**Background**
Technicians who build and repair single-mode fibre networks must find splices, poor connectors and breaks from one end of a line, in vans, at street cabinets and on poles. They need a handheld optical time-domain reflectometer (OTDR): a battery-powered field computer with a screen and an exchangeable test module. It is a professional tool at the upper end of the middle price range. Reliability comes before the last saving.

**Goals**
- Test at 1310, 1550 and 1625 nm, with at least 35 dB dynamic range at each.
- Show traces on a picture at least 150 mm across the diagonal. Touch and number entry must work in ordinary work gloves.
- Run at least 4 hours on a charge at a typical 8 W.
- Let the user change the module with a screwdriver, without touching fibre, and clean the optical port without opening the case.
- Stand unaided on a bench, or hang from straps at four corners. Each strap point bears 100 N.
- Lie face down on a flat floor without anything touching glass or keys.

**Constraints**
- At most 280 x 210 x 75 mm and 2.5 kg.
- 0 to 50 °C, dusty places; no water rating.
- Optical port FC/PC to IEC 61754-13. Fibre bends of 30 mm radius or more.
- One RJ45, two USB type A, a 3.5 mm headset jack, an eight-pin mini-DIN probe socket, and a 5.5 x 2.1 mm inlet for our 24 V adapter. Unused sockets are covered, and a cover forced off must go back by hand.
- A 3 x 7 mm security slot.
- Places for two later options: folding side legs on M3 pivots, and a power meter on top.
- 4,000 a year. We make electronic field instruments. Our moulds may have straight slides but no collapsing cores, and assembly is by hand.

# The design

## What the brief loads onto the case

Three cases set the structure: 100 N on any one strap point, 8 W of heat with the air at 50 °C, and gloved fingers pressing keys at up to 3 N. The fibre sets the module's plan, because a 30 mm bend radius needs a loop over 60 mm across.

The body is 237 x 162 mm, with the module on the upper part of its back and a battery hump below it. Rubber corners bring the whole to 252 x 190 x 66 mm.

| Choice | Taken | Alternative, and why it loses |
|---|---|---|
| Module's place | Flat on the back, above the battery | Below the screen in one plane: 162 + 113 = 275 mm high, against 210 |
| Battery | Four 18650 cells in one layer, 50 Wh | Two cells: 25 Wh / 8 W = 3.1 h. Eight in two layers: 66 + 18 = 84 mm deep, against 75 |
| Backbone | Die-cast aluminium plate | Moulded plate: too weak at the strap points (below). Sheet: bars, pegs and threaded bosses become separate parts |
| Touch | Resistive film | Capacitive: ordinary gloves do not register reliably |
| Keys | Two silicone mats | 25 switches with caps: 25 loose caps, and an open gap round each |
| Optical port | Adapter that screws off | Fixed adapter: its sleeve stays over the ferrule, which is then cleaned blind |

## One plate for straps, module and heat

The plate lies on the seam between the front shell and the rear covers. It carries the four strap bars, the tapped holes for the module and hump, six guide pegs, the lock tab and a pedestal behind the processor.

Each bar stands on a neck of plate 12.2 mm wide and 2 mm thick. A 100 N pull at the middle of the strap room acts 9 mm from the plate's mid-plane. Bending gives 900 N·mm / (12.2 x 2² / 6) = 111 MPa, and tension adds 4. PC-ABS fails at about 55 MPa; A380 yields at about 160.

The bar's far tip stands in a socket in the front shell with 0.8 to 0.9 mm of play, because casting and moulding shrink differently. A strap that slides to the bar's far end would put about 210 MPa into the neck if the plate worked alone. The tip must close its play and share that load, so this needs a test. Thicken the neck, and the plate from there to its case screw, to 3 mm: 210 x (2/3)² = 93 MPa, for 1 mm less strap room and 1 mm off the shell wall that stands on the plate there.

## Getting rid of 8 W

A thermal pad, squeezed from 3 to 2.3 mm, joins the processor to the plate. Over about 0.12 m² of case, at 8 W/m²K, 8 W warms the surface by about 8 K on average. The battery stands 1 mm off the plate.

Slots in the hump's rear let air in. The outlet slots open into the joint below the module, only 1 mm wide at the seam and about 2.3 mm at the back. The 8 K counts on none of this weak draught, so the slots can be closed against dust.

## Screen and keys in gloves

A 7 inch display sits behind foam, held by a folded bracket. Beside it are 21 keys; below it are three keys and power. Digit keys are 10.9 x 9.7 mm, 2.6 mm apart, with 1 mm of travel. A raised ring guards the power key.

The front bumpers reach 37.5 mm above the seam, the tallest keys 36.6 and the glass 29.5.

## Module and fibre

The module bears on the plate through its four screw tubes, so the connector carries no clamping load. Pegs 10 mm long align it before the first pins touch, 3.2 mm from home. A sheet cover closes off the fibre.

Inside, a tray has a 30 mm hub radius and tracks from 32 to 41.6 mm. The outer track runs straight on to the port. Three pulsed lasers share the fibre through a combiner and a coupler, and an avalanche photodiode reads the return.

Unscrewing the adapter by its flats takes the alignment sleeve away and leaves the ferrule 1.4 mm proud of its base.

## Sockets under flaps

Three flaps turn on 3 mm pegs. Tapered hooks overlap each peg by 0.4 mm, so a forced flap snaps out instead of tearing. Rubber stoppers hold the flaps shut.

## Pieces and processes at 4,000 a year

| Pieces | Material | Process, and what it asks |
|---|---|---|
| Front shell, module shell, battery cover, flaps | PC-ABS V0 | Injection moulding; 2.5 mm case walls, 1.5° draft, 3° where mould halves shut on each other |
| Eight bumpers, three stoppers | TPE | Moulded over shells and flaps; an edge to end on |
| Back plate | Aluminium A380 | Die casting, six holes drilled and tapped, paint; draft on pegs and bosses |
| Keypads | Silicone | Compression moulding over carbon pills; hollow under each key |
| Light pipe; stylus and fibre tray; dust cap | PC; ABS; TPE | Injection moulding; windows under the tray's fingers |
| Display bracket, module cover, bay blank | Aluminium 5052-H32, 1 mm | Laser; the bracket is also bent, at 1 mm inside radius |
| Port base, adapter, sleeve holder | Brass C360, nickel | Turning, with milled flats on the first two; thread reliefs |
| Gasket and battery pad; thermal pad | Foam; silicone | Steel-rule die; flat outlines |
| Three circuit boards | FR4 | Etching and reflow; clear rings at the screws |

Display, battery, sockets, optics, ferrule, split sleeve, earth pads and screws are bought.

## Building it face down

1. Mould on the rubber, set the inserts and snap in the flaps.
2. Lay in keypads, light pipe, speaker and gasket; screw down the key board.
3. Add display, bracket and main board, then the back plate and bay blank.
4. Fit the battery and screw on the hump.
5. Build the module separately: port base, tray, optics, splices, board, cover.
6. Dock the module, tighten its captive screws, then fit adapter and cap.

## Verdict on each target

| Target | Verdict |
|---|---|
| 35 dB at three wavelengths | To be tested |
| Picture 150 mm | Met: 178 mm |
| Gloves | To be tested |
| 4 hours | Met by a new pack: 50 / 8 = 6.2 h. Cold and aged packs to be tested |
| Module change | Met: four captive slotted screws, fibre covered |
| Port cleaning | Met: the adapter screws off outside the case |
| Stands unaided | Met on a level bench. A 3 N push on the top keys, 140 mm up, makes 420 N·mm; about 15 N of weight 20 mm ahead of the sole's rear edge resists with 300. It can rock back until the legs are fitted. Add a fold-out foot on the battery cover, reaching 30 mm behind the sole: 15 N x 50 mm = 750 N·mm. Folded, it must stay within the 75 mm depth |
| 100 N per strap point | Not shown by the 2 mm neck: 210 MPa against a yield of 160. To be tested with the strap at the bar's far end, on the thicker neck |
| Face down | Met on a flat floor: keys clear by 0.9 mm, glass by 8 |
| Size | Met: 252 x 190 x 66 mm |
| 2.5 kg | To be weighed. Pack 0.23, display 0.17, case walls about 0.35 and plate about 0.2 kg leave 1.5 kg for the rest |
| 0 to 50 °C | To be tested with the vents closed, because all 8 W must then leave through the case walls |
| Dust | Sockets covered under shut flaps. The vents and the lapped seam still admit fine dust. Close the vents, and cut a groove in the rear covers' rims for a foam strip, since the seam itself is only 0.4 mm wide; the 50 °C test must include both |
| FC/PC port | Drawn with M8 x 0.75 thread, 2.5 mm ferrule, 2.15 mm key slot and a plug seat 3.65 mm from the contact. Tolerances still to be set from IEC 61754-13 and tried with plugs |
| Fibre bends 30 mm | Missed where the diodes' fibres drop 4.2 mm into the tray within 25 mm of track. An even S there has a 38 mm radius; with the 32 mm track that makes 1 / √(1/32² + 1/38²) = 24 mm. Spread the drop, and the 2 mm rises between spare turns, over 50 mm: 31 mm |
| Sockets and security slot | All fitted. Covering is missed in part: a flap opened for one socket also bares its neighbours. Give each socket its own flap; hinges and socket spacing have to be worked out, and three more flaps, with stoppers to hold them shut, need moulds |
| Forced covers go back | To be tested; hook strain is estimated at 2.5 % |
| Options | Met: M3 inserts in side recesses, and a blanked bay on top |
| Moulds and hand assembly | Met: straight slides only; assembled by hand, with a fusion splicer for the fibre |
| Price class | Not shown: parts, moulds and labour have to be costed at 4,000 a year |

## Falls, dust, bared sockets and tight fibre: not yet mended in the model

The model that follows lacks the thicker necks, the foot, the single flaps, the dust barriers and the gentler fibre drop. All five hold up release: the first two because the set could fall on someone, the others because the brief asks for them.

design.py (build123d, millimetres) builds the pieces and their assembly, and ends with product, the parts list, where each made piece names the folder of its shop programs. Its other words: bodies: what moves as one, the first standing still; joins: how the copies of a body hold; joints: a tree, each at 0 in the pose drawn; after: joints that move first; holds_by: the pair that keeps a setting, or hand, or load; stops: copies that meet at the end of a range; cables: drawn only; order: each copy with the way it comes from, and how far; show: about six seconds of the product at work; comes_out: pulls right out; in_place: wound, tied or threaded where it sits; limbs: a latch, tab or flap that bends as part of its piece; yearly: how many are made in a year; spec: the ratings, loads, sizes and flows of such a product; tools: tool points with their payload. Part 1 of 2:

FILE: design.py
"""Handheld fibre test platform with its OTDR module.

Pieces are drawn as the user faces the screen: X to the right, Y up, Z toward the user, Z = 0 on the main seam.
"""
import math
from functools import cache

from build123d import *


# Case
CASE_PLASTIC, WALL, DRAFT, SEAM = "PC-ABS V0", 2.5, 1.5, 0.4
SHUT_OFF = 3  # draft of the edges along which a mould's halves shut on each other
SIDE, TOP, BOTTOM, FLOOR = 118.5, 79, -83, -95
FACE, BEZEL, BROW_Y, BROW_DROP, CHIN_R = 33, 35, 57, 2.5, 10
INSIDE = FACE - WALL
TONGUE_T, TONGUE_H, TONGUE_PLAY = 1, 2.5, 0.3
JOINT_Y, JOINT_GAP, REAR_D = -34.5, 1, 25.5  # module above the joint, battery hump below
EAR_X, EAR_Y, EAR_R, REAR_EAR_Y = 100.5, 90.5, 15, 87.5
POCKET_X, POCKET_Y, POCKET_D = EAR_X + WALL, {"upper": 67.5, "lower": 71}, 18
BAR_X, BAR_Y, BAR_D = 109, 85, 5
BAR_TIP, BAR_SOCKET, CASE_CLEAR_D = 3.2, 4.1, 3.7  # their play takes up the unlike shrinkage of plate and shell
LUGS = [(-30, -25), (15, 25), (65, 75), (83, 88)]
LUG_R, HINGE_Y, HINGE_Z, PEG_D, PEG_L, SEAT_D = 2.7, 81.8, 28, 3, 3.4, 3.2
HOOK_W, HOOK_OFF, HOOK_ROOT, HOOK_TIP, HOOK_LIP, HOOK_Y, KNUCKLE_GAP, LID_LAP = 1.5, 0.4, 1.3, 0.6, 0.5, 1.3, 2.2, 4.7
HOOKS = [(x + way * (HOOK_OFF + HOOK_W / 2), way) for a, b in zip(LUGS, LUGS[1:]) for x, way in ((a[1], 1), (b[0], -1))]
FLAP_X = [(a[1] + b[0]) / 2 for a, b in zip(LUGS, LUGS[1:])]
LID_NEAR, LID_FAR, LID_T, CEILING_Y = 4.3, 27.5, 2, 82.8
FLAP_SWING, STUB_D, STUB_L, STOPPER_GRIP, NOTCH_L, NOTCH_H = 199, 2.6, 3, 0.5, 10, 1.5
BLANK_X, BLANK_Y, BLANK_Z, BLANK_L, BLANK_W = -69.5, 77.6, 18, 40, 20
BLANK_SCREWS = [(BLANK_X + dx, 24) for dx in (-15.5, 15.5)]

# Bumpers: outlines from tail to crest at the seam, the shoulder and the crown; then the edge that they end on
UPPER_SEAM = [(119.4, 43), (125.8, 64), (122, 82), (113, 92), (102, 95), (90, 95)]
LOWER_SEAM = [(119.4, 47.5), (125.8, 66), (122, 83), (113, 92.7), (100, 95.6), (66, 87)]
BUMPERS = {
    "upper front": (UPPER_SEAM,
                    [(118.8, 35.5), (123.8, 63), (121.5, 80), (113, 90), (102, 92.5), (90, 92.5)],
                    [(116.5, 38), (116.5, 60), (114.5, 74), (110, 82), (102, 85), (90, 85)],
                    [(116, 20), (116, 57.5), (93.5, 61.5), (97.5, 79), (101.5, 100)]),
    "lower front": (LOWER_SEAM,
                    [(118.8, 38.5), (123.8, 64), (121.5, 81), (113, 91.7), (100, 95.5), (66, 87)],
                    [(116.5, 41), (116, 60), (113.5, 70), (108, 75), (100, 76), (66, 70)],
                    [(116, 20), (116, 58), (69.5, 65.5), (90, 78), (105, 100)]),
    "upper rear": (UPPER_SEAM,
                   [(118.8, 52), (125.5, 68), (122, 81.5), (113, 89.5), (102, 92), (90, 92)],
                   [(116, 54), (120.5, 68), (118, 79), (111, 86), (102, 88), (90, 88)],
                   [(113, 20), (113, 58), (94.5, 62), (101, 100)]),
    "lower rear": (LOWER_SEAM,
                   [(118.8, 55.5), (125.5, 69), (121.5, 82), (113, 91.7), (100, 95.4), (66, 87)],
                   [(116, 58), (120.5, 69), (117, 78), (110, 84), (100, 86), (66, 81)],
                   [(113, 20), (113, 61), (72, 67), (90, 79), (103, 100)]),
}
CROWN, SKIN = {"front": 37.5, "rear": 28.5}, 0.9
BEVEL_CENTRE, BEVEL_R, BEVEL_DEEP = (100, 70), 22.5, 5

# Face
SCREEN_X, SCREEN_Y, WINDOW_L, WINDOW_H, WINDOW_BEVEL = -15.5, 1, 155, 93.5, 2.5
PAD_X, PAD_Y, PAD_L, PAD_H, KEY_GAP, ENTER_R, RING_R = 93, 25.3, 38, 47.6, 2.6, 6.4, 18.4
DIGIT_Y, DIGIT_L, DIGIT_H, DIGIT_PITCH = -24.4, 10.9, 9.7, (13.5, 12.3)
ROW_Y, ROW_L, ROW_H, ROW_PITCH = -66, 16, 8.2, 20.5
POWER_X, POWER_D, GUARD_D = 42.5, 11.5, 15
PIPE_X, PIPE_Y, PIPE_W, PIPE_H = 54.5, -64, 2.2, 7.5
SPEAKER_X, SPEAKER_Y, SPEAKER_D, SLOT_PITCH = -55.5, -64, 15, 2.7
KEY_PLAY, KEY_TRAVEL, WEB_T, WEB_W, WEB_H, MAT_T, RIM_SQUEEZE = 0.3, 1, 0.56, 1.15, 2.6, 0.8, 0.5
PILL_D, PILL_T = 3.5, 0.5

# Sides and top of the module
RECESS_X, RECESS_Z, PIVOT_X, PIVOT_Y, PIVOT_Z = 112.5, -10.7, 111.8, 39, -18.8
LOCK_Y, LOCK_L, LOCK_D = 5.5, 21, 9

# Optical port: an FC adapter to IEC 61754-13, screwed into a base that holds the ferrule
PORT_X, PORT_Z, PORT_D, PORT_PITCH, PORT_OUT, PORT_IN, TAIL_D = 34, -13.5, 8, 0.75, 8.5, 6, 7
FLANGE_D, FLANGE_T, FLANGE_FLATS, RELIEF_DEPTH, RELIEF_L, PORT_BEVEL = 12, 2, 10, 0.55, 1.5, 0.4
PLUG_D, PLUG_BEVEL, PORT_KEY, PORT_KEY_L = 6.1, 0.3, 2.15, 2.5
FERRULE_D, CONTACT_Z, SLEEVE_L, SLEEVE_BORE, LIP_BORE, LIP_T = 2.5, 1.4, 11.4, 3.3, 2.7, 0.6
PLUG_SEAT = 3.65  # from the ferrules' contact to the floor that the plug's barrel seats on, the standard's mechanical reference plane
PLUG_L = PORT_OUT - CONTACT_Z - PLUG_SEAT
HOLDER_D, HOLDER_GRIP, HOLDER_LEAD, SLEEVE_TOP, SLEEVE_FOOT = 4.3, 0.03, 0.3, CONTACT_Z + SLEEVE_L / 2 + 0.1, CONTACT_Z - SLEEVE_L / 2 - 0.1
BASE_D, BASE_L, BASE_FLANGE_D, BASE_FLANGE_T, BASE_FLATS, BASE_SUNK = 10, 11, 14, 1.5, 12, 1
BASE_TAPPED, BASE_DEEP, SHANK_BORE, NUT_T = 7.2, 8.5, 3.1, 5
CAP_D, CAP_H, EYE_X, EYE_D, ANCHOR_X = 11, 9.5, -7, 1.5, PORT_X - 14

# Inside the platform
BOARD_T, SHEET_T, PLATE_T = 1.6, 1, 2
PANEL_L, PANEL_H, PANEL_T, GASKET_T, GASKET_GAP = 165, 102, 5.5, 1.5, 1
BRACKET_Z, BRACKET_L, FLANGE_H = INSIDE - GASKET_GAP - PANEL_T, PANEL_L - 2, 4.5
KEYS_Z, MAIN_Z, WELL_Z, TAPPED_L = 26.5, 18, 12, 6
PARTS_Z = MAIN_Z - BOARD_T
BOSS_D, PILOT_D, SMALL_PILOT_D, CLEAR_D, INSERT_D, INSERT_L, WELL_D = 6.2, 2.3, 1.7, 3.4, 4, 6, 7
BRACKET_SCREWS = [(SCREEN_X + dx, SCREEN_Y + dy) for dx in (-62, 62) for dy in (-55, 55)]
KEY_SCREWS = [(78, 56.5), (108, 56.5), (78, -54.5), (108, -54.5), (-35.5, ROW_Y), (62, ROW_Y)]
MAIN_SCREWS = [(-35, 57.5), (21, 57.5), (62, 57.5), (-66, -54), (-28, -54), (60, -54)]
CASE_SCREWS = [(x, y) for x in (-93, 93) for y in (69, -72)]
KEY_POSTS = [(PAD_X, PAD_Y), (PAD_X, -12), (0, ROW_Y), (POWER_X, ROW_Y)]
KEY_BOARD = [(-40, -57.7), (69.5, -57.7), (69.5, 60.5), (114.5, 60.5), (114.5, -61), (85, -61), (70, -76), (-40, -76)]
MAIN_BOARD = [(-72, -59), (66, -59), (66, 50), (86, 50), (86, 75.5), (-52, 75.5), (-52, 38), (-72, 38)]
PORTS = {"probe": (-17, 14, 13, 13), "network": (5, 16, 13.5, 21), "headset": (27, 6, 5, 13.8),
         "usb 1": (41, 14, 7, 14), "usb 2": (58.5, 14, 7, 14), "supply": (FLAP_X[2], 9, 11, 14)}  # X, width, height, length
PORT_LEGS = {"network": [(-5.7, 10.7, 3.3), (5.7, 10.7, 3.3), (-7.7, 13.8, 1.6), (7.7, 13.8, 1.6)], "headset": [(0, 3.5, 1.5), (0, 10.5, 1.5)],
             "probe": [(0, 4.7, 2.3), (-6.8, 5.5, 2.3), (6.8, 5.5, 2.3)],
             **dict.fromkeys(("usb 1", "usb 2"), [(-6.6, 9.6, 2.3), (6.6, 9.6, 2.3)]), "supply": [(0, 7.5, 1.6), (0, 13.5, 1.6), (4.7, 10.5, 1.6)]}  # aside, behind the mouth, hole
MOUTH_Y, BARREL_D, BARREL_H, JACK_D = TOP - 1, 6.6, 6.5, 3.6
RJ45 = [(11.9, 4.9, 11.7), (6.3, 3.3, 4.9), (4.06, 1.6, 3.3)]  # IEC 60603-7, latch down: width, from, to of the opening and its latch slots
STOPPERS = [(PORTS[name][0], PARTS_Z - high, bore) for name, high, bore in (
    ("network", (RJ45[0][1] + RJ45[0][2]) / 2, RJ45[0][0]), ("headset", 2.5, JACK_D), ("supply", BARREL_H, BARREL_D))]
RJ45_DEEP, RJ45_LATCH, RJ45_STOPPER_W = 12, 6.2, 6  # the plug's stop behind the mouth, and the catch before that stop
CPU_X, CPU_Y, CPU_L, CPU_T, PAD_T, PAD_SQUEEZE = 22, 8, 17, 2, 3, 0.7
PEDESTAL_Z = PARTS_Z - CPU_T - PAD_T + PAD_SQUEEZE
DOCK_X, DOCK_Y, DOCK_ROW, PIN_PITCH, PRESENCE_PIN = -35, 35, 10, 2.54, 17
DOCK_L, DOCK_W, DOCK_NOSE, SHROUD_T = DOCK_ROW * PIN_PITCH + 1, 6, -5.6, 1.6
KEY_PLUG, KEY_SOCKET, DISPLAY_PLUG, SPEAKER_PLUG = (76, 10), (59, 10), (8, -52), (-56.5, -54)
TAIL_Y, TAB_W = -35, 16
EARTH_W, EARTH_GAP, EARTH_SQUEEZE = 4, 3, 0.7  # conductive foam pads, drawn only so far into their mates
EARTH_FREE = {"Plate": 4, "Bracket": 7, "Board": 4, "Cover": 4}  # their free heights, of which they give a quarter or more
PLATE_EARTHS, BRACKET_EARTH = [(-8, 56), (48, -46)], (-25, 20)
PACK_X, PACK_Y, PACK_L, PACK_H, PACK_T, PACK_GAP, FOAM_T = 22, -59, 148, 39, 20, 1, 3  # two rows of two 18650 cells, behind the contacts
PACK_GUIDES = [(PACK_X - PACK_L / 2, -68), (PACK_X + PACK_L / 2, -63)]
BLADES_X, BLADES_Y, BLADES = -43, -50, 5
HUMP_SCREWS, HUMP_GUIDES = [(-103, -55), (103, -55)], [(-106, -72), (106, -72)]
VENT_L, VENT_W, VENT_PITCH, INLET_Y = 10, 2.6, 4.6, -73
VENT_X, STYLUS_D, STYLUS_L, JAWS, JAW_W, JAW_T = -80, 4.4, 100, {1: 30, -1: 8}, 5, 1.5
STYLUS_Y, STYLUS_Z = BOTTOM - 3, -SEAM - JAW_T - STYLUS_D / 2

# Inside the module
COVER_Z, OTDR_Z, SEAT_Z, SEAT_T, RETAINER_D, GUIDE_D, GUIDE_L, GUIDE_SLOT = -4, -8.6, -10, 3.5, 6, 6, 10, 1.6
CAPTIVE_L, CAPTIVE_THREAD = 16, 4.5
MODULE_SCREWS = [(s * x, y) for s in (-1, 1) for x, y in ((88, 55), (102, -23.5))]
GUIDES = [(-60, 68), (70, -22)]
COVER_SCREWS = [(s * x, y) for s in (-1, 1) for x, y in ((76, 70), (104, -8))]
OTDR_SCREWS = [(-90, 42), (-95, -6), (-35, 25), (10, 28), (10, 2)]
OTDR_BOARD = [(-95, -30), (26, -30), (26, 48), (-99, 48), (-99, -11), (-95, -11)]
SHIELD_X, SHIELD_Y, SHIELD_L, SHIELD_W, SHIELD_H = -78, -19.5, 29.4, 18.5, 2.5
BOARD_EARTHS, COVER_EARTHS = [(-56, -24), (16, 15)], [(-78, 0), (60, 30)]
HUB_R, LANE_W, LOOP_RUN, LOOP_Y = 30, 13.6, 30, 16
TRACKS = [HUB_R + 2 + 3.2 * k for k in range(4)]
LOOP_X = PORT_X - TRACKS[-1] - LOOP_RUN / 2
TRAY_Z, TRAY_T, TRAY_H, TUBE_D = WALL - REAR_D, 1.4, 6.5, 3
FINGERS, FINGER_L, FINGER_W, GAP_ANGLE, GAP_W = (0, 50, 130, 180, 230), 11, 5, 19, 13
OPTICS_X, OPTICS_Y, OPTICS_D, OPTICS_L = -86, {"APD": -20, "1310": -4, "1550": 3, "1625": 10}, 6, 20

ON_FLOOR = (Align.CENTER, Align.CENTER, Align.MIN)
LEAN = math.tan(math.radians(DRAFT))


def plane_at(z, way=1):
    return Plane((0, 0, z), x_dir=(1, 0, 0), z_dir=(0, 0, way))


def wall_at(y):
    """A sketch plane at that height, drawn on in X and Z; it faces down."""
    return Plane.XZ.offset(-y)


def corner(x, y):
    return lambda v: abs(v.X - x) + abs(v.Y - y) < 0.01


def cone(d, z0, z1, draft=0.5):
    """A boss: d across at z1, and wider toward its root at z0."""
    high, plane = abs(z1 - z0), plane_at(z0, z1 - z0)
    root = d / 2 + high * math.tan(math.radians(draft))
    return Solid.make_cone(root, d / 2, high, plane) if draft else Solid.make_cylinder(d / 2, high, plane)


def core_pin(d, z0, z1, draft=0.5):
    """A cored hole, d across at its mouth at z0."""
    return cone(d - 2 * abs(z1 - z0) * math.tan(math.radians(draft)), z0, z1, draft)


def rib(length, width, z0, z1, draft=0.5):
    """A rib or a block about the origin, length x width at its root at z0."""
    with BuildPart() as part:
        with BuildSketch(plane_at(z0, z1 - z0)):
            Rectangle(length, width)
        extrude(amount=abs(z1 - z0), taper=draft)
    return part.part


def bosses(places, root, tip, outer=BOSS_D, hole=PILOT_D, floor=0.6):
    """Adds screw bosses to the piece in hand, cored down to so far above the wall."""
    up = math.copysign(1, tip - root)
    with Locations(*places):
        add(cone(outer, root - 0.3 * up, tip))
        add(core_pin(hole, tip, root + floor * up), mode=Mode.SUBTRACT)


def both_sides(shape):
    return [shape, shape.mirror(Plane.YZ)]


def handed(shape, name, side=1):
    """A shape drawn for the upper front right corner, taken to the corner of that name."""
    for plane, turned in ((Plane.XZ, "lower" in name), (Plane.XY, "rear" in name), (Plane.YZ, side < 0)):
        shape = shape.mirror(plane) if turned else shape
    return shape


def ear(name, inset):
    """The hard corner under a bumper."""
    high, deep = (EAR_Y, FACE - 2) if "front" in name else (REAR_EAR_Y, REAR_D - 1)
    x0, x1, y0, y1 = EAR_X + inset, SIDE - inset, 60, high - inset
    with BuildPart() as part:
        with BuildSketch() as plan:
            Polygon((x0, y0), (x1, y0), (x1, y1), (x0, y1), align=None)
            fillet(plan.vertices().filter_by(corner(x1, y1)), EAR_R - inset)
        extrude(amount=deep - inset, taper=DRAFT)
        split(bisect_by=Plane((0, high - 12, deep), z_dir=(0, 1, 2.5)).offset(-inset), keep=Keep.BOTTOM)
    return handed(part.part, name)


@cache
def front_hull(inset=0):
    """The front shell as a solid; with an inset, the room in it."""
    with BuildPart() as hull:
        with BuildSketch(Plane((0, (TOP + BOTTOM) / 2, 0))):
            Rectangle(2 * (SIDE - inset), TOP - BOTTOM - 2 * inset)
        extrude(amount=FACE - inset, taper=DRAFT)
        fillet(hull.edges().group_by(Axis.Z)[-1].sort_by(Axis.Y)[0], CHIN_R - inset)
        with BuildSketch(Plane.YZ):
            with BuildLine():
                brow = TangentArc((BROW_Y, FACE - inset), (TOP + 2, FACE - BROW_DROP - inset), tangent=(1, 0))
                Polyline(brow @ 1, (TOP + 2, BEZEL), (BROW_Y, BEZEL), brow @ 0)
            make_face()
        extrude(amount=SIDE + 1, both=True, mode=Mode.SUBTRACT)
        if not inset:
            chamfer(hull.edges().filter_by(lambda e: abs(e.center().X) > SIDE - 2 and e.center().Z > FACE - CHIN_R / 2), 0.8)
        add(both_sides(ear("upper front", inset)) + both_sides(ear("lower front", inset)))
    return hull.part


@cache
def rear_hull(name, inset=0):
    """The module (upper rear) or the battery hump (lower rear) as a solid; with an inset, the room in it."""
    y0, y1 = (JOINT_Y + JOINT_GAP / 2, TOP) if "upper" in name else (BOTTOM, JOINT_Y - JOINT_GAP / 2)
    with BuildPart() as hull:
        with BuildSketch(Plane((0, (y0 + y1) / 2, 0), x_dir=(1, 0, 0), z_dir=(0, 0, -1))):
            Rectangle(2 * (SIDE - inset), y1 - y0 - 2 * inset)
        extrude(amount=REAR_D - inset, taper=DRAFT)
        fillet(hull.edges().group_by(Axis.Z)[0], 0.8)
        add(both_sides(ear(name, inset)))
        split(bisect_by=Plane.XY.offset(-SEAM), keep=Keep.BOTTOM)
    return hull.part


@cache
def pocket(name, grow=0, deep=POCKET_D):
    """The room round a strap bar; run deeper, it cores the ear, and grown, it gives the wall round it."""
    x, y = POCKET_X - grow, POCKET_Y[name] - grow
    with BuildPart() as part:
        with BuildSketch(Plane.XY.offset(-1)) as plan:
            Polygon((x, y), (140, y), (140, 110), (x, 110), align=None)
            fillet(plan.vertices().filter_by(corner(x, y)), 10 + grow)
        extrude(amount=deep + 1, taper=SHUT_OFF if deep == POCKET_D else -0.6 if grow else 1)
        if deep == POCKET_D:
            fillet(part.edges().group_by(Axis.Z)[-1].filter_by(lambda e: e.center().X < 135 and e.center().Y < 105), 4)
    return handed(part.part, name)


def pockets(*how):
    return both_sides(pocket("upper", *how)) + both_sides(pocket("lower", *how))


@cache
def cushion(name):
    """A bumper as a solid, before the case is taken out of it."""
    foot, shoulder, crown, edge = BUMPERS[name]
    base, face, high = (0, FACE, CROWN["front"]) if "front" in name else (SEAM, REAR_D, CROWN["rear"])
    with BuildPart() as part:
        for t in ((k / 10) ** 1.3 for k in range(11)):
            a, c = (1 - t) ** 3, t ** 3
            points = [Vector(p) * a + Vector(q) * (1 - a - c) + Vector(r) * c for p, q, r in zip(foot, shoulder, crown)]
            with BuildSketch(Plane.XY.offset(base + (high - base) * (1 - a) * (0.97 + 0.03 * t))):
                with BuildLine():
                    Spline(*points)
                    Polyline(points[-1], (points[-1].X, points[0].Y), points[0])
                make_face()
        loft()
        for origin in ((-2, 0, -1), (0, 0, face + SKIN), (12, 6, face + SKIN + 6)):  # the inner edge, and the facet above it
            with BuildSketch(Plane(origin)) as plan:
                Polygon((140, 20), (140, 100), *edge[::-1], align=None)
                fillet(plan.vertices().filter_by(corner(*edge[1])), 7)
        loft(ruled=True, mode=Mode.INTERSECT)
        if "lower" in name:  # a flat sole to stand on
            split(bisect_by=wall_at(-FLOOR), keep=Keep.TOP)
    return handed(part.part, name)


def strap_room(name):
    """What a bumper leaves free for the strap: a pocket in a front one, a bevel on a rear one."""
    end, half = name.split()
    if half == "front":
        return pocket(end)
    with BuildPart() as bevel:
        with BuildSketch(), Locations((POCKET_X, POCKET_Y[end])):
            Rectangle(40, 40, align=(Align.MIN, Align.MIN))
        extrude(amount=BEVEL_DEEP, taper=SHUT_OFF)
        with Locations(BEVEL_CENTRE):
            Cone(BEVEL_R, BEVEL_R + BEVEL_DEEP, BEVEL_DEEP, align=ON_FLOOR, mode=Mode.SUBTRACT)
    return handed(bevel.part, name)


def make_bumper(name, side):
    with BuildPart() as bumper:
        add(cushion(name))
        add([front_hull() if "front" in name else rear_hull(name), strap_room(name)], mode=Mode.SUBTRACT)
    return handed(bumper.part, "", side)


@cache
def right_keys(grow=0):
    """Enter, four arrows, four corner keys and twelve digits."""
    gap = KEY_GAP - 2 * grow
    with BuildSketch() as arrows:
        Circle(RING_R + grow)
        Circle(ENTER_R + KEY_GAP - grow, mode=Mode.SUBTRACT)
        for angle in (45, -45):
            Rectangle(PAD_H, gap, rotation=angle, mode=Mode.SUBTRACT)
        fillet(arrows.vertices(), 1.2 + grow)
    with BuildSketch() as corners:
        Rectangle(PAD_L + 2 * grow, PAD_H + 2 * grow)
        Circle(RING_R + KEY_GAP - grow, mode=Mode.SUBTRACT)
        Rectangle(gap, 2 * PAD_H, mode=Mode.SUBTRACT)
        fillet(corners.vertices(), 0.9 + grow)
    with BuildSketch() as keys:
        with Locations((PAD_X, PAD_Y)):
            add([*arrows.faces(), *corners.faces()])
            Circle(ENTER_R + grow)
        with Locations((PAD_X, DIGIT_Y)), GridLocations(*DIGIT_PITCH, 3, 4):
            RectangleRounded(DIGIT_L + 2 * grow, DIGIT_H + 2 * grow, 1.5 + grow)
    return keys.sketch


@cache
def lower_keys(grow=0):
    """Brightness, keyboard, switch and power."""
    with BuildSketch() as keys:
        with Locations((0, ROW_Y)), GridLocations(ROW_PITCH, 0, 3, 1):
            RectangleRounded(ROW_L + 2 * grow, ROW_H + 2 * grow, 3.5 + grow)
        with Locations((POWER_X, ROW_Y)):
            Circle(POWER_D / 2 + grow)
    return keys.sketch


@cache
def lower_feet(grow=0):
    """Flanges behind the lower keys"""
    with BuildSketch() as feet:
        for box in (key.bounding_box() for key in lower_keys(grow).faces()):
            with Locations(box.center()):
                RectangleRounded(box.size.X, box.size.Y, 1.5 + grow)
    return feet.sketch

def middles(keys):
    """The middles of those keys, row by row."""
    return sorted((key.center() for key in keys().faces()), key=lambda p: (-round(p.Y), p.X))


def webs(feet, inset=0):
    """The slanted webs under those feet, as solids; with an inset, the room in them."""
    with BuildPart() as part:
        extrude(feet(-inset).moved(Pos(Z=MAT_T + WEB_H)), amount=WEB_H, dir=(0, 0, -1), taper=-math.degrees(math.atan(WEB_W / WEB_H)))
        extrude(part.faces().group_by(Axis.Z)[0], amount=MAT_T)
    return part.solids()


def key_mat(keys, feet, top, grooves):
    """Keys of 40 Shore A on webs that buckle at 2 to 3 N, inside a sealing rim; grooves let the air out.
    A stud under each key carries its contact pill."""
    box = keys().bounding_box()
    with BuildPart() as mat:
        with BuildSketch(Plane(box.center())):
            RectangleRounded(box.size.X + 5, box.size.Y + 5, 2)
        extrude(amount=INSIDE - KEYS_Z + RIM_SQUEEZE, taper=3)
        with BuildSketch(Plane(box.center()).offset(MAT_T)):
            RectangleRounded(box.size.X + 2.6, box.size.Y + 2.6, 0.8)
        extrude(amount=INSIDE - KEYS_Z, taper=-3, mode=Mode.SUBTRACT)
        add(webs(feet))
        for plan, z in ((feet, INSIDE), (keys, top)):
            extrude(plan().moved(Pos(Z=MAT_T + WEB_H)), amount=z - KEYS_Z - MAT_T - WEB_H, dir=(0, 0, 1))
        fillet(mat.edges().group_by(Axis.Z)[-1], 0.7)
        add(webs(feet, WEB_T), mode=Mode.SUBTRACT)
        add(grooves, mode=Mode.SUBTRACT)
        with Locations(*middles(keys)):
            add(cone(PILL_D, MAT_T + WEB_H, KEY_TRAVEL + PILL_T, 0))
    return mat.part


def make_keypad():
    return key_mat(right_keys, right_keys, BEZEL + 1.6, [Pos(PAD_X + 3 + k * DIGIT_PITCH[0]) * rib(1, 120, 0, 0.25) for k in (-1, 0, 1)])


def make_lower_keypad():
    return key_mat(lower_keys, lower_feet, FACE + 1, Pos(0, ROW_Y) * rib(120, 1, 0, 0.25))


def bezel():
    """The raised field round screen and keypad, with arched slopes above and below."""
    with BuildPart() as part:
        for z, x, y, arch in ((FACE - 1, 115.8, 54, 11), (BEZEL, 114, 50.5, 0.8)):
            with BuildSketch(Plane((0, SCREEN_Y, z))) as plan:
                with BuildLine():
                    ThreePointArc((x, y), (0, y + arch), (-x, y))
                    Line((-x, y), (-x, -y))
                    ThreePointArc((-x, -y), (0, -y - arch / 2), (x, -y))
                    Line((x, -y), (x, y))
                make_face()
                fillet(plan.vertices(), 3 + 1.5 * (BEZEL - z))
        loft(ruled=True)
    return part.part


def lugs():
    """Hinge lugs with open seats for the flaps' pegs. A tapered hook beside each seat keeps its peg in, and lets go before anything breaks"""
    with BuildPart() as part:
        for x0, x1 in LUGS:
            with BuildSketch(Plane(((x0 + x1) / 2, TOP - 2, HINGE_Z), x_dir=(1, 0, 0), z_dir=(0, 1, 0))):
                Rectangle(x1 - x0, 2 * LUG_R + 0.2)
            extrude(amount=HINGE_Y + LUG_R - TOP + 2, taper=1)
        fillet(part.edges().group_by(Axis.Y)[-1].filter_by(Axis.X), 1)
        for (_, x0), (x1, _) in zip(LUGS, LUGS[1:]):
            with BuildSketch(Plane.YZ.offset((x0 + x1) / 2)), Locations((HINGE_Y, HINGE_Z)):
                Circle(SEAT_D / 2)
                Rectangle(LUG_R, SEAT_D, align=(Align.MIN, Align.CENTER))
            extrude(amount=(x1 - x0) / 2 + PEG_L + 0.3, both=True, mode=Mode.SUBTRACT)
        root, face = TOP - 2 - HINGE_Y, -SEAT_D / 2
        for x, way in HOOKS:
            with Locations((x - way * HOOK_W / 2, HINGE_Y, HINGE_Z - LUG_R)):
                Box(HOOK_W + 1, 4 * LUG_R, LUG_R + 0.5, mode=Mode.SUBTRACT)
            with BuildSketch(Plane.YZ.offset(x)), Locations((HINGE_Y, HINGE_Z)):
                Polygon((root, face - HOOK_ROOT), (HOOK_Y, face - HOOK_TIP), (LUG_R, face - HOOK_TIP + 0.05), (LUG_R, face),
                        (HOOK_Y + 0.3, face + HOOK_LIP), (HOOK_Y, face + HOOK_LIP), (HOOK_Y, face), (root, face), align=None)
            extrude(amount=HOOK_W / 2, both=True)
    return part.part


def tongue(grow=0):
    """Laps the seam from the front shell into the rear ones, between the corners; grown, the rebate for it."""
    inset = WALL - TONGUE_T - grow
    with BuildPart() as part:
        with BuildSketch():
            Rectangle(2 * (EAR_X - WALL + grow), 2 * EAR_Y)
            Rectangle(2 * SIDE, 2 * (BROW_Y + grow))
            with Locations((0, (TOP + BOTTOM) / 2)):
                Rectangle(2 * (SIDE - inset), TOP - BOTTOM - 2 * inset, mode=Mode.INTERSECT)
                Rectangle(2 * (SIDE - WALL - grow), TOP - BOTTOM - 2 * (WALL + grow), mode=Mode.SUBTRACT)
            with Locations((SIDE, LOCK_Y)):
                Rectangle(4 * WALL, LOCK_L + 0.6 - 2 * grow, mode=Mode.SUBTRACT)
        extrude(amount=TONGUE_H + grow, dir=(0, 0, -1), taper=0.6)
    return part.solids()


def plate_outline(grow=0):
    gap = WALL + 0.3 - grow
    with BuildSketch() as plan:
        with Locations((0, (TOP + BOTTOM) / 2)):
            Rectangle(2 * (SIDE - gap), TOP - BOTTOM - 2 * gap)
        with Locations((SIDE - gap, 0)):
            Rectangle(SIDE - POCKET_X - 2 * gap + WALL - 0.2, 2 * (EAR_Y - 1 + grow), align=(Align.MAX, Align.CENTER))
        fillet(plan.vertices().group_by(Axis.X)[-1].filter_by(lambda v: abs(v.Y) > EAR_Y - 2), 8 + grow)
        mirror(about=Plane.YZ)
    return plan.sketch


def top_openings():
    """The ports, and the bay for a power meter."""
    with BuildPart() as part:
        with BuildSketch(wall_at(TOP + 1)):
            for x, wide, high, _ in PORTS.values():
                with Locations((x, PARTS_Z - high / 2)):
                    RectangleRounded(wide + 0.6, high + 0.6, 0.5)
            with Locations((BLANK_X, BLANK_Z - 3)):
                RectangleRounded(BLANK_L - 6, BLANK_W - 10, 2)
            with Locations(*BLANK_SCREWS):
                Circle(SMALL_PILOT_D / 2)
        extrude(amount=9)
        with BuildSketch(wall_at(MOUTH_Y)):  # room for the round plugs' bodies
            for x, z, bore in STOPPERS[1:]:
                with Locations((x, z)):
                    Circle(bore / 2 + 2.7)
        extrude(amount=-2)
        with BuildSketch(wall_at(BLANK_Y)), Locations((BLANK_X, BLANK_Z)):
            RectangleRounded(BLANK_L + 0.4, BLANK_W + 0.4, 2.2)
        extrude(amount=-3)
    return part.solids()


def blank_ribs():  # take the blank's screws
    return [Pos(x, TOP - 4.3) * rib(4.6, 6.4, INSIDE, z - 3) for x, z in BLANK_SCREWS]


def make_front_shell():
    with BuildPart() as shell:
        add([front_hull(), bezel(), lugs()])
        with Locations((POWER_X, ROW_Y)):
            add(cone(GUARD_D, FACE - 1, FACE + 1.2, 20))
        with BuildPart(mode=Mode.SUBTRACT) as room:
            add(front_hull(WALL))
            add(pockets(WALL, FACE), mode=Mode.SUBTRACT)
            fillet(room.edges().filter_by(lambda e: e.center().Z > 1), WALL / 2)
            add(blank_ribs(), mode=Mode.SUBTRACT)
            with Locations((ROW_PITCH / 2, ROW_Y)):  # a flat seat for the lower keypad's rim
                add(rib(4 * ROW_PITCH + 2, POWER_D + 5.6, INSIDE - 1, INSIDE))
        with BuildPart(mode=Mode.SUBTRACT):  # cores the ears in front of the pockets
            add(front_hull(WALL))
            add(pockets(0, FACE), mode=Mode.INTERSECT)
            with GridLocations(2 * BAR_X, 2 * BAR_Y, 2, 2):
                add(cone(BAR_SOCKET + 2.9, INSIDE, POCKET_D - 1), mode=Mode.SUBTRACT)
        add(pockets(), mode=Mode.SUBTRACT)
        extrude(plate_outline(0.3), amount=PLATE_T, dir=(0, 0, 1), mode=Mode.SUBTRACT)
        add(tongue())
        with GridLocations(2 * BAR_X, 2 * BAR_Y, 2, 2):
            add(cone(BAR_SOCKET, POCKET_D - 2, POCKET_D + 5), mode=Mode.SUBTRACT)

        # Screw bosses, display fence and speaker ring
        bosses(BRACKET_SCREWS, INSIDE, BRACKET_Z, floor=-1.1)
        bosses(MAIN_SCREWS, INSIDE, MAIN_Z)
        bosses(CASE_SCREWS, INSIDE, WELL_Z + PLATE_T, 2 * INSERT_D, INSERT_D - 0.4)
        with Locations(*[(*p, WELL_Z + PLATE_T) for p in CASE_SCREWS]):
            add(cone(INSERT_D, 0, INSERT_L, 0), mode=Mode.SUBTRACT)
        with Locations(*KEY_SCREWS):
            add(cone(4.8, INSIDE + 0.3, KEYS_Z))
            add(cone(SMALL_PILOT_D, KEYS_Z, FACE - 1.1, 0), mode=Mode.SUBTRACT)
        with Locations((SCREEN_X, SCREEN_Y)):
            with GridLocations(0, PANEL_H + 1.9, 1, 2):
                add(rib(14, 1.4, INSIDE + 0.3, BRACKET_Z + 1))
            with GridLocations(PANEL_L + 1.9, 60, 2, 2):
                add(rib(1.4, 14, INSIDE + 0.3, BRACKET_Z + 1))
        with Locations((SPEAKER_X, SPEAKER_Y)):
            add(cone(SPEAKER_D + 2.8, INSIDE + 0.3, INSIDE - 2.5))
            add(cone(SPEAKER_D + 0.3, INSIDE - 2.5, INSIDE, 0), mode=Mode.SUBTRACT)

        # Bevelled window, key holes, light pipe and speaker slots
        for z, grow in ((INSIDE - 0.1, 0), (BEZEL - WINDOW_BEVEL, 0), (BEZEL + 0.1, WINDOW_BEVEL)):
            with BuildSketch(Plane((SCREEN_X, SCREEN_Y, z))):
                RectangleRounded(WINDOW_L + 2 * grow, WINDOW_H + 2 * grow, 1 + grow)
        loft(ruled=True, mode=Mode.SUBTRACT)
        with BuildSketch(Plane.XY.offset(INSIDE - 0.1)):
            add([right_keys(KEY_PLAY), lower_keys(KEY_PLAY)])
            with Locations((PIPE_X, PIPE_Y)):
                SlotOverall(PIPE_H + 0.3, PIPE_W + 0.3, rotation=90)
            with Locations((SPEAKER_X, SPEAKER_Y)), GridLocations(SLOT_PITCH, 0, 5, 1):
                SlotOverall(7.5, 1.3, rotation=90)
        extrude(amount=6, mode=Mode.SUBTRACT)
        add(top_openings(), mode=Mode.SUBTRACT)
    return shell.part


def under_flap(k):
    """Where the k-th flap's stopper stands on its ceiling."""
    x, z, _ = STOPPERS[k]
    return Plane((x - FLAP_X[k], CEILING_Y - HINGE_Y, z - HINGE_Z), x_dir=(1, 0, 0), z_dir=(0, -1, 0))


def stub(k):
    return cone(STUB_D, 0, STUB_L, 0) if k else rib(RJ45[0][0] - 2 * STUB_L, STUB_D, 0, STUB_L, 0)


def flap(k):
    """The k-th port flap, about its hinge line."""
    span, r, sill = LUGS[k + 1][0] - LUGS[k][1], LUG_R - 0.3, TOP - HINGE_Y
    under = Plane((0, sill, -(LID_NEAR + LID_FAR) / 2), x_dir=(1, 0, 0), z_dir=(0, 1, 0))
    with BuildPart() as part:
        with BuildSketch(under):
            RectangleRounded(span + 2 * LID_LAP, LID_FAR - LID_NEAR, 1.6)
        extrude(amount=CEILING_Y + LID_T - TOP, taper=1)
        fillet(part.edges().group_by(Axis.Y)[-1], 1)
        with BuildSketch(under):
            Rectangle(span + 2 * LID_LAP - 3.2, LID_FAR - LID_NEAR - 3.2)
        extrude(amount=CEILING_Y - TOP, taper=1, mode=Mode.SUBTRACT)
        with Locations(under), Locations((0, (LID_FAR - LID_NEAR) / 2)):  # nail notch
            add(rib(NOTCH_L, 4, 0, NOTCH_H, 1), mode=Mode.SUBTRACT)
        with BuildSketch(Plane.YZ):
            RectangleRounded(2 * r, 2 * LUG_R, 1)
            Rectangle(r, LID_NEAR + 1.2, align=(Align.MIN, Align.MAX))
        extrude(amount=span / 2 - KNUCKLE_GAP, both=True)  # room for a hook at both ends
        with BuildSketch(Plane.YZ):  # pegs
            Circle(PEG_D / 2)
        extrude(amount=span / 2 + PEG_L, both=True)
        with Locations(under_flap(k)):
            add(stub(k))  # carries the stopper
    return part.part


def make_network_flap():
    return flap(0)


def make_usb_flap():
    return flap(1)


def make_supply_flap():
    return flap(2)


def stopper(k):
    """Rubber moulded over the k-th flap's stub: it keeps the flap shut, wedged in a round port or between the network jack's side walls."""
    seat, bore = CEILING_Y - MOUTH_Y, STOPPERS[k][2]
    with BuildPart() as part:
        with Locations(under_flap(k)):
            if k:
                add([cone(bore + 1.5, 0, seat, 1), cone(bore + STOPPER_GRIP, seat, seat + 1.8)])
            else:
                add([rib(bore + 1.5, RJ45_STOPPER_W + 1, 0, seat, 1), rib(bore + STOPPER_GRIP, RJ45_STOPPER_W, seat, seat + 2.2)])
            add(stub(k), mode=Mode.SUBTRACT)
        chamfer(part.edges().group_by(Axis.Y)[0], 0.6)
    return part.part


def make_network_stopper():
    return stopper(0)


def make_headset_stopper():
    return stopper(1)


def make_supply_stopper():
    return stopper(2)


def make_bay_blank():
    with BuildPart() as blank:
        with BuildSketch():
            RectangleRounded(BLANK_L, BLANK_W, 2)
            with Locations(*[(x - BLANK_X, BLANK_Z - z) for x, z in BLANK_SCREWS]):
                Circle(1.2, mode=Mode.SUBTRACT)
        extrude(amount=SHEET_T)
    return blank.part


def make_light_pipe():
    """Stands on two feet over its LED."""
    high = INSIDE - KEYS_Z
    with BuildPart() as pipe:
        add(rib(4.4, 11, high - 1.5, high, 1))
        with GridLocations(0, 9, 1, 2):
            add(rib(4.4, 2, high - 1.5, 0, 1))
        with BuildSketch(plane_at(high)):
            SlotOverall(PIPE_H, PIPE_W, rotation=90)
        extrude(amount=WALL, taper=1)
    return pipe.part


def make_display_gasket():
    with BuildPart() as gasket:
        with BuildSketch():
            RectangleRounded(PANEL_L - 0.6, PANEL_H - 0.6, 1.5)
            RectangleRounded(WINDOW_L + 0.6, WINDOW_H + 0.6, 1.5, mode=Mode.SUBTRACT)
        extrude(amount=GASKET_T)
    return gasket.part


def bracket_flat(length):
    """The bracket's outline about the screen's middle, with four screw tabs and a slot for the display's cable."""
    tabs = [(x - SCREEN_X, y - SCREEN_Y) for x, y in BRACKET_SCREWS]
    with BuildSketch() as flat:
        Rectangle(length, PANEL_H)
        with GridLocations(2 * tabs[-1][0], 0, 2, 1):
            RectangleRounded(TAB_W, 2 * tabs[-1][1] + 9, 3)
        with Locations(*tabs):
            Circle(CLEAR_D / 2, mode=Mode.SUBTRACT)
        with Locations((SCREEN_X - DISPLAY_PLUG[0], TAIL_Y - SCREEN_Y)):
            RectangleRounded(44, 12, 3, mode=Mode.SUBTRACT)
    return flat.sketch


def make_display_bracket():
    half, t = BRACKET_L / 2, SHEET_T
    with BuildPart() as bracket:
        extrude(bracket_flat(2 * half - 4 * t), amount=t, dir=(0, 0, 1))
        with BuildSketch(Plane.XZ):
            with Locations((half - 2 * t, 2 * t)):
                Circle(2 * t)
                Circle(t, mode=Mode.SUBTRACT)
                Rectangle(2 * t, 2 * t, align=(Align.MIN, Align.MAX), mode=Mode.INTERSECT)
            with Locations((half, 2 * t)):
                Rectangle(t, FLANGE_H - 2 * t, align=(Align.MAX, Align.MIN))
            mirror(about=Plane.YZ)
        extrude(amount=PANEL_H / 2, both=True)
    return bracket.part


def board(outline, screws, hole):
    """A bare board with its parts' side up. That side faces the rear, so X is turned round."""
    with BuildPart() as part:
        with BuildSketch() as plan:
            Polygon(*[(-x, y) for x, y in outline], align=None)
            fillet(plan.vertices(), 1)
            with Locations(*[(-x, y) for x, y in screws]):
                Circle(hole / 2, mode=Mode.SUBTRACT)
        extrude(amount=BOARD_T, dir=(0, 0, 1))
    return part.part


def make_key_board():
    return board(KEY_BOARD, KEY_SCREWS, 2.7)


def make_main_board():
    with BuildPart() as part:
        add(board(MAIN_BOARD, MAIN_SCREWS, 3.2))
        for name, legs in PORT_LEGS.items():
            for aside, behind, d in legs:
                with Locations((-PORTS[name][0] - aside, MOUTH_Y - behind)):
                    Hole(d / 2)
    return part.part


def make_measurement_board():
    return board(OTDR_BOARD, OTDR_SCREWS, 3.2)


def pad(length, width, thickness):
    with BuildPart() as part:
        with BuildSketch():
            RectangleRounded(length, width, 1)
        extrude(amount=thickness)
    return part.part


def make_thermal_pad():
    return pad(CPU_L, CPU_L, PAD_T)


def make_battery_pad():  # presses the pack onto its blades
    return pad(36, 20, FOAM_T)


def lock_tab(grow=0):
    """The lock's tab as a solid; grown, the notch for it in the module."""
    with BuildPart() as tab:
        with BuildSketch(Plane.YZ.offset(SIDE - 6 - grow)) as side, Locations((LOCK_Y, 0)):
            Trapezoid(LOCK_L + 2 * grow, LOCK_D + grow, 90 - SHUT_OFF, rotation=180, align=(Align.CENTER, Align.MIN))
            fillet(side.vertices().group_by(Axis.Y)[0], 3.5 + grow)
        extrude(amount=6 + 2 * grow)
    return tab.part


def lock_slot():
    """Security slot, 3 x 7."""
    with BuildPart() as slot:
        with BuildSketch(Plane.YZ.offset(SIDE - 4)), Locations((LOCK_Y, -4.8)):
            RectangleRounded(7, 3, 1)
        extrude(amount=6)
    return slot.part

def make_back_plate():
    with BuildPart() as plate:
        extrude(plate_outline(), amount=PLATE_T, dir=(0, 0, 1), taper=DRAFT)
        with GridLocations(2 * BAR_X, 2 * BAR_Y, 2, 2):  # strap bars, whose tips stand in the shell
            add([cone(BAR_D, PLATE_T, POCKET_D - 0.3, 1), cone(BAR_D + 0.4, PLATE_T, PLATE_T + 1, 25), cone(BAR_TIP, POCKET_D - 0.3, POCKET_D + 4, 1.5)])
        with BuildPart():
            add(lock_tab())
            with BuildSketch(Plane.XZ.offset(-LOCK_Y)):
                Polygon((SIDE - 6, 0), (SIDE - 2.8, -4), (SIDE - 2.5, -LOCK_D), (SIDE - 0.3, -LOCK_D), (SIDE, 0), align=None)
            extrude(amount=LOCK_L, both=True, mode=Mode.INTERSECT)
            with Locations((SIDE - 6.5, LOCK_Y)):
                add(rib(8, 11.5, -LOCK_D, 0, 2), mode=Mode.SUBTRACT)
        add(lock_slot(), mode=Mode.SUBTRACT)

        # Screw wells, tapped bosses, posts, guide pegs, ribs and the processor's pedestal
        with Locations(*CASE_SCREWS):
            add(cone(WELL_D + 3.6, PLATE_T, WELL_Z + PLATE_T, 2))
            add([cone(WELL_D, 0, WELL_Z, 3), cone(CASE_CLEAR_D, WELL_Z, WELL_Z + PLATE_T, 2)], mode=Mode.SUBTRACT)
        with Locations(*MODULE_SCREWS, *HUMP_SCREWS):
            add(cone(BOSS_D, PLATE_T, TAPPED_L, 2))
            add(cone(3, 0, TAPPED_L, 0), mode=Mode.SUBTRACT)
        with Locations(*KEY_POSTS):
            add(cone(3.4, PLATE_T, KEYS_Z - BOARD_T, 1.5))
        with Locations(*PLATE_EARTHS):
            add(cone(EARTH_W, PLATE_T, PARTS_Z - EARTH_GAP, 1.5))
        with Locations(*GUIDES, *HUMP_GUIDES, *PACK_GUIDES):
            add([cone(GUIDE_D, 0, 3 - GUIDE_L, 1), cone(GUIDE_D - 3, 3 - GUIDE_L, -GUIDE_L, 26)])
        with Locations((PACK_X, PACK_Y)), GridLocations(PACK_L - 44, PACK_H - 14, 2, 2):  # hold the battery off the warm plate
            add(cone(5, 0, -PACK_GAP, 10))
        with BuildSketch(Plane((0, CPU_Y, PLATE_T))):
            RectangleRounded(160, 84, 6)
            RectangleRounded(156, 80, 4, mode=Mode.SUBTRACT)
        extrude(amount=3, taper=3)
        with Locations((CPU_X, CPU_Y)):
            add(rib(CPU_L + 5.6, CPU_L + 5.6, PLATE_T, PEDESTAL_Z + 0.7, 5))
            add(rib(CPU_L + 0.3, CPU_L + 0.3, PEDESTAL_Z + 0.7, PEDESTAL_Z, 5), mode=Mode.SUBTRACT)
            add(rib(CPU_L + 1.4, CPU_L + 1.4, 0, PEDESTAL_Z - PLATE_T, 5), mode=Mode.SUBTRACT)
        deck = plate.faces().filter_by(Plane.XY).filter_by_position(Axis.Z, PLATE_T - 0.1, PLATE_T + 0.1)
        fillet([e for face in deck for e in face.edges() if abs(e.center().X) < SIDE - 6 and abs(e.center().Y) < TOP - 4], 0.8)
        with BuildSketch():  # windows for the two connectors, and vents into the hump
            with Locations((DOCK_X, DOCK_Y)):
                RectangleRounded(DOCK_L + 3, DOCK_W + 3, 1)
            with Locations((BLADES_X, BLADES_Y)):
                RectangleRounded(BLADES * PIN_PITCH + 4, 10, 1)
            with Locations((VENT_X + 10, PACK_Y)), GridLocations(6, 0, 5, 1):
                SlotOverall(28, 3, rotation=90)
        extrude(amount=PLATE_T, taper=-3, mode=Mode.SUBTRACT)
    return plate.part


def vents():
    """Staggered slots through the hump's top."""
    with BuildPart() as part:
        with BuildSketch(wall_at(JOINT_Y - 2)):
            for row in range(4):
                with Locations((VENT_X + 3 * (-1) ** row, -5.5 - VENT_PITCH * row)), GridLocations(VENT_L + 2, 0, 3, 1):
                    SlotOverall(VENT_L, VENT_W)
        extrude(amount=2.5, both=True)
    return part.solids()


def screw_wells(places):
    """Adds sunk seats for captive screws that go in from the rear, on tubes that bear on the back plate."""
    with Locations(*places):
        add(cone(WELL_D + 3, TRAY_Z - 0.3, 0))
        add([cone(WELL_D - 0.5, -REAR_D, SEAT_Z), cone(CLEAR_D, SEAT_Z, 0, 0), cone(RETAINER_D - 0.2, 0, SEAT_Z + SEAT_T)], mode=Mode.SUBTRACT)


def peg_sockets(first, second):
    """Sockets for two guide pegs: a round one, and one slotted along the line between them."""
    with BuildPart() as sockets:
        for d, deep, taper, mode in ((GUIDE_D + 3.6, 0.3 - TRAY_Z, -0.5, Mode.ADD), (GUIDE_D + 0.5, -TRAY_Z, 0.5, Mode.SUBTRACT)):
            with BuildSketch():
                with Locations(first):
                    Circle(d / 2)
                with Locations(second):
                    SlotCenterToCenter(GUIDE_SLOT, d, rotation=math.degrees(math.atan2(second[1] - first[1], second[0] - first[0])))
            extrude(amount=deep, dir=(0, 0, -1), taper=taper, mode=mode)
    return sockets.solids()


def jaw_blocks(x, end):
    """The leaning sides of two of the stylus's jaws, from the seam back to that depth."""
    return both_sides(Pos(x, STYLUS_Y) * rib(JAW_W, 2 * (BOTTOM + 1 - STYLUS_Y), 0, end, SHUT_OFF))


def make_battery_cover():
    with BuildPart() as cover:
        add(rear_hull("lower rear"))
        add([rear_hull("lower rear", WALL), *tongue(TONGUE_PLAY), *vents()], mode=Mode.SUBTRACT)

        # Screw wells, peg sockets tied to the walls over the feet, the battery's cradle with its flared mouth, and air inlets
        screw_wells(HUMP_SCREWS)
        add(peg_sockets(*HUMP_GUIDES))
        with BuildPart(mode=Mode.PRIVATE) as ties:
            with Locations(HUMP_GUIDES[1]), Locations((0, 0, 0), Rot(Z=-90)), Locations((GUIDE_D / 2 + 11.5, 0)):
                add(rib(20, 1.6, TRAY_Z - 0.3, -TONGUE_H - 0.5))
            add(rear_hull("lower rear", WALL / 2), mode=Mode.INTERSECT)
        add([tie for solid in ties.solids() for tie in both_sides(solid)])
        with BuildPart(), Locations((PACK_X, PACK_Y)):
            with GridLocations(40, 0, 4, 1):
                add(rib(1.4, PACK_H + 5.5, TRAY_Z - 0.3, -PACK_T / 2))
            add([rib(PACK_L, PACK_H + 1.6, 0, -PACK_GAP - PACK_T - 0.3), rib(PACK_L, PACK_H + 4.4, -PACK_T / 2, -PACK_T / 2 - 5, 20)], mode=Mode.SUBTRACT)
        with BuildSketch(plane_at(-REAR_D)), Locations((0, INLET_Y)), GridLocations(2 * VENT_L, VENT_PITCH, 6, 2):
            SlotOverall(VENT_L, VENT_W)
        extrude(amount=WALL, mode=Mode.SUBTRACT)
        r, wall = STYLUS_D / 2, BOTTOM + 1 - STYLUS_Y
        for side, x in JAWS.items():  # jaws hold the stylus; staggered
            with BuildPart():
                with BuildSketch(Plane.YZ), Locations((STYLUS_Y, STYLUS_Z)):
                    lip, back = side * (r - 0.5), side * (r + JAW_T)
                    root = [(wall, 0)] if side > 0 else [(wall, r + JAW_T), (wall - 1, r + JAW_T)]
                    Polygon((r, 0), (0, 0), (0, lip), (-1.4, lip), (-2.2, side * (r + 0.3)), (-2.2, back), (wall, back), *root, align=None)
                    Circle(r, mode=Mode.SUBTRACT)
                extrude(amount=x + JAW_W, both=True)
                add(Part(jaw_blocks(x, 2 * STYLUS_Z)), mode=Mode.INTERSECT)
    return cover.part


def make_stylus():
    """Its waist lies in the jaws."""
    r, end, waist = STYLUS_D / 2 + 0.4, STYLUS_L / 2, JAWS[1] + JAW_W / 2 + 0.2
    with BuildPart() as stylus:
        with BuildSketch() as half:
            Polygon((-end, 0), (end, 0), (end, 0.7), (end - 9, r), (-end, r), align=None)
            with Locations((0, r)):
                Rectangle(2 * waist, 2 * r - STYLUS_D, mode=Mode.SUBTRACT)
            fillet(half.vertices().filter_by(corner(-end, r)), 1.5)
            fillet(half.vertices().filter_by(corner(end, 0.7)), 0.6)
        revolve(axis=Axis.X)
    return stylus.part


def leg_recess(grow=0):
    """The bed of a stand leg on the right side, with its finger notch and its bevelled rear edge."""
    x, z = RECESS_X - grow, RECESS_Z + grow
    with BuildPart() as part:
        with BuildSketch(Plane.YZ.offset(x)):
            with BuildLine():
                head = TangentArc((PIVOT_Y, z), (PIVOT_Y + 8 + grow, PIVOT_Z + 1), tangent=(1, 0))
                notch = Spline((0, z), (-11, z + 2.4), (-21 - grow / 2, z - 1.9), (-30.5 - grow, -REAR_D - 0.5 + grow / 2))
                Polyline(notch @ 1, (-33 - grow, -35), (54 + grow, -35), head @ 1)
                Line(head @ 0, notch @ 0)
            make_face()
        extrude(amount=15, dir=(1, 0, 0))
        with BuildSketch(wall_at(PIVOT_Y - 10 + grow)), Locations((x + 1, -REAR_D + 3.8 + grow)):
            Polygon((0, 0), (-9, -7), (0, -7), align=None)
        extrude(amount=PIVOT_Y + 17 + 2 * grow)
    return part.part.rotate(Axis((x, 0, z), (0, 1, 0)), DRAFT)


def leg_seat():
    """Spot face and hole for the pivot insert, and the dimple that keeps a leg folded."""
    with BuildPart() as part:
        with BuildSketch(Plane.YZ.offset(PIVOT_X)), Locations((PIVOT_Y, PIVOT_Z)):
            Circle(6.2)
        with BuildSketch(Plane.YZ.offset(PIVOT_X - 0.4)), Locations((-20, -19)):
            SlotOverall(5, 2.8)
        extrude(amount=8)
        with BuildSketch(Plane.YZ.offset(PIVOT_X)), Locations((PIVOT_Y, PIVOT_Z)):
            Circle(INSERT_D / 2)
        extrude(amount=-6)
    return part.part


def port_plane():
    """The floor of the port's seat in the module's top wall."""
    return Plane(Location((PORT_X, TOP + PORT_Z * LEAN, PORT_Z), (-90 - DRAFT, 0, 0))).offset(-BASE_SUNK)


def port_hole():
    """The port's hole, the seat whose flats keep its base from turning, and the hole for the cap's cord."""
    with BuildPart() as part:
        with BuildSketch(port_plane()):
            Circle(BASE_FLANGE_D / 2 + 0.15)
            Rectangle(2 * BASE_FLANGE_D, BASE_FLATS + 0.2, mode=Mode.INTERSECT)
        extrude(amount=2 * BASE_SUNK, dir=(0, 1, 0))
        with BuildSketch(port_plane()):
            Circle(BASE_D / 2 + 0.15)
        extrude(amount=WALL, dir=(0, -1, 0))
        with BuildSketch(wall_at(TOP + 1)), Locations((ANCHOR_X, PORT_Z)):
            Circle(EYE_D / 2)
        extrude(amount=WALL + 2)
    return part.solids()


def module_room():
    with BuildPart() as room:
        add(rear_hull("upper rear", WALL))
        add(both_sides(leg_recess(WALL)), mode=Mode.SUBTRACT)
        with Locations((0, PIVOT_Y)), GridLocations(2 * PIVOT_X - 5, 0, 2, 1):  # pads behind the inserts
            add(rib(3.6, 8, TRAY_Z - 0.3, PIVOT_Z + 4), mode=Mode.SUBTRACT)
    return room.part


def make_module_shell():
    with BuildPart() as shell:
        add(rear_hull("upper rear"))
        add([module_room(), *both_sides(leg_recess())], mode=Mode.SUBTRACT)
        add([*both_sides(leg_seat()), lock_tab(0.3), *port_hole(), *tongue(TONGUE_PLAY)], mode=Mode.SUBTRACT)

        # Wells for the captive screws, sockets for the guide pegs, and bosses
        screw_wells(MODULE_SCREWS)
        add(peg_sockets(*GUIDES))
        bosses(COVER_SCREWS, TRAY_Z, COVER_Z)
        bosses(OTDR_SCREWS, TRAY_Z, OTDR_Z)
    return shell.part


def cover_flat():
    gap = WALL + 0.5
    with BuildSketch() as flat:
        with Locations((0, (TOP + JOINT_Y + JOINT_GAP / 2) / 2)):
            Rectangle(2 * (SIDE - gap), TOP - JOINT_Y - JOINT_GAP / 2 - 2 * gap)
        with Locations((SIDE, LOCK_Y)):
            Rectangle(14, LOCK_L + 1, mode=Mode.SUBTRACT)
        with Locations((DOCK_X, DOCK_Y)):
            Rectangle(DOCK_L + 2 * SHROUD_T + 1.6, DOCK_W + 2 * SHROUD_T + 1.6, mode=Mode.SUBTRACT)
        fillet(flat.vertices(), 1.5)
        for places, d in ((MODULE_SCREWS, WELL_D + 3.8), (GUIDES, GUIDE_D + GUIDE_SLOT + 4.2), (COVER_SCREWS, CLEAR_D)):
            with Locations(*places):
                Circle(d / 2, mode=Mode.SUBTRACT)
    return flat.sketch


def make_module_cover():
    with BuildPart() as cover:
        extrude(cover_flat(), amount=SHEET_T, dir=(0, 0, 1))
    return cover.part


def on_lane(r, angle):
    """A place on the tray's lane, turned so that X points outward."""
    return Location((LOOP_RUN / 2 if angle < 90 else -LOOP_RUN / 2, 0, 0), (0, 0, angle)) * Pos(r, 0)


def tray_windows():
    """Under the tray's fingers, so that the mould can form them."""
    return [on_lane(HUB_R + LANE_W - FINGER_L / 2 - 0.3, angle) * rib(FINGER_L + 1.2, FINGER_W + 1, 0, TRAY_H - TRAY_T, SHUT_OFF) for angle in FINGERS]
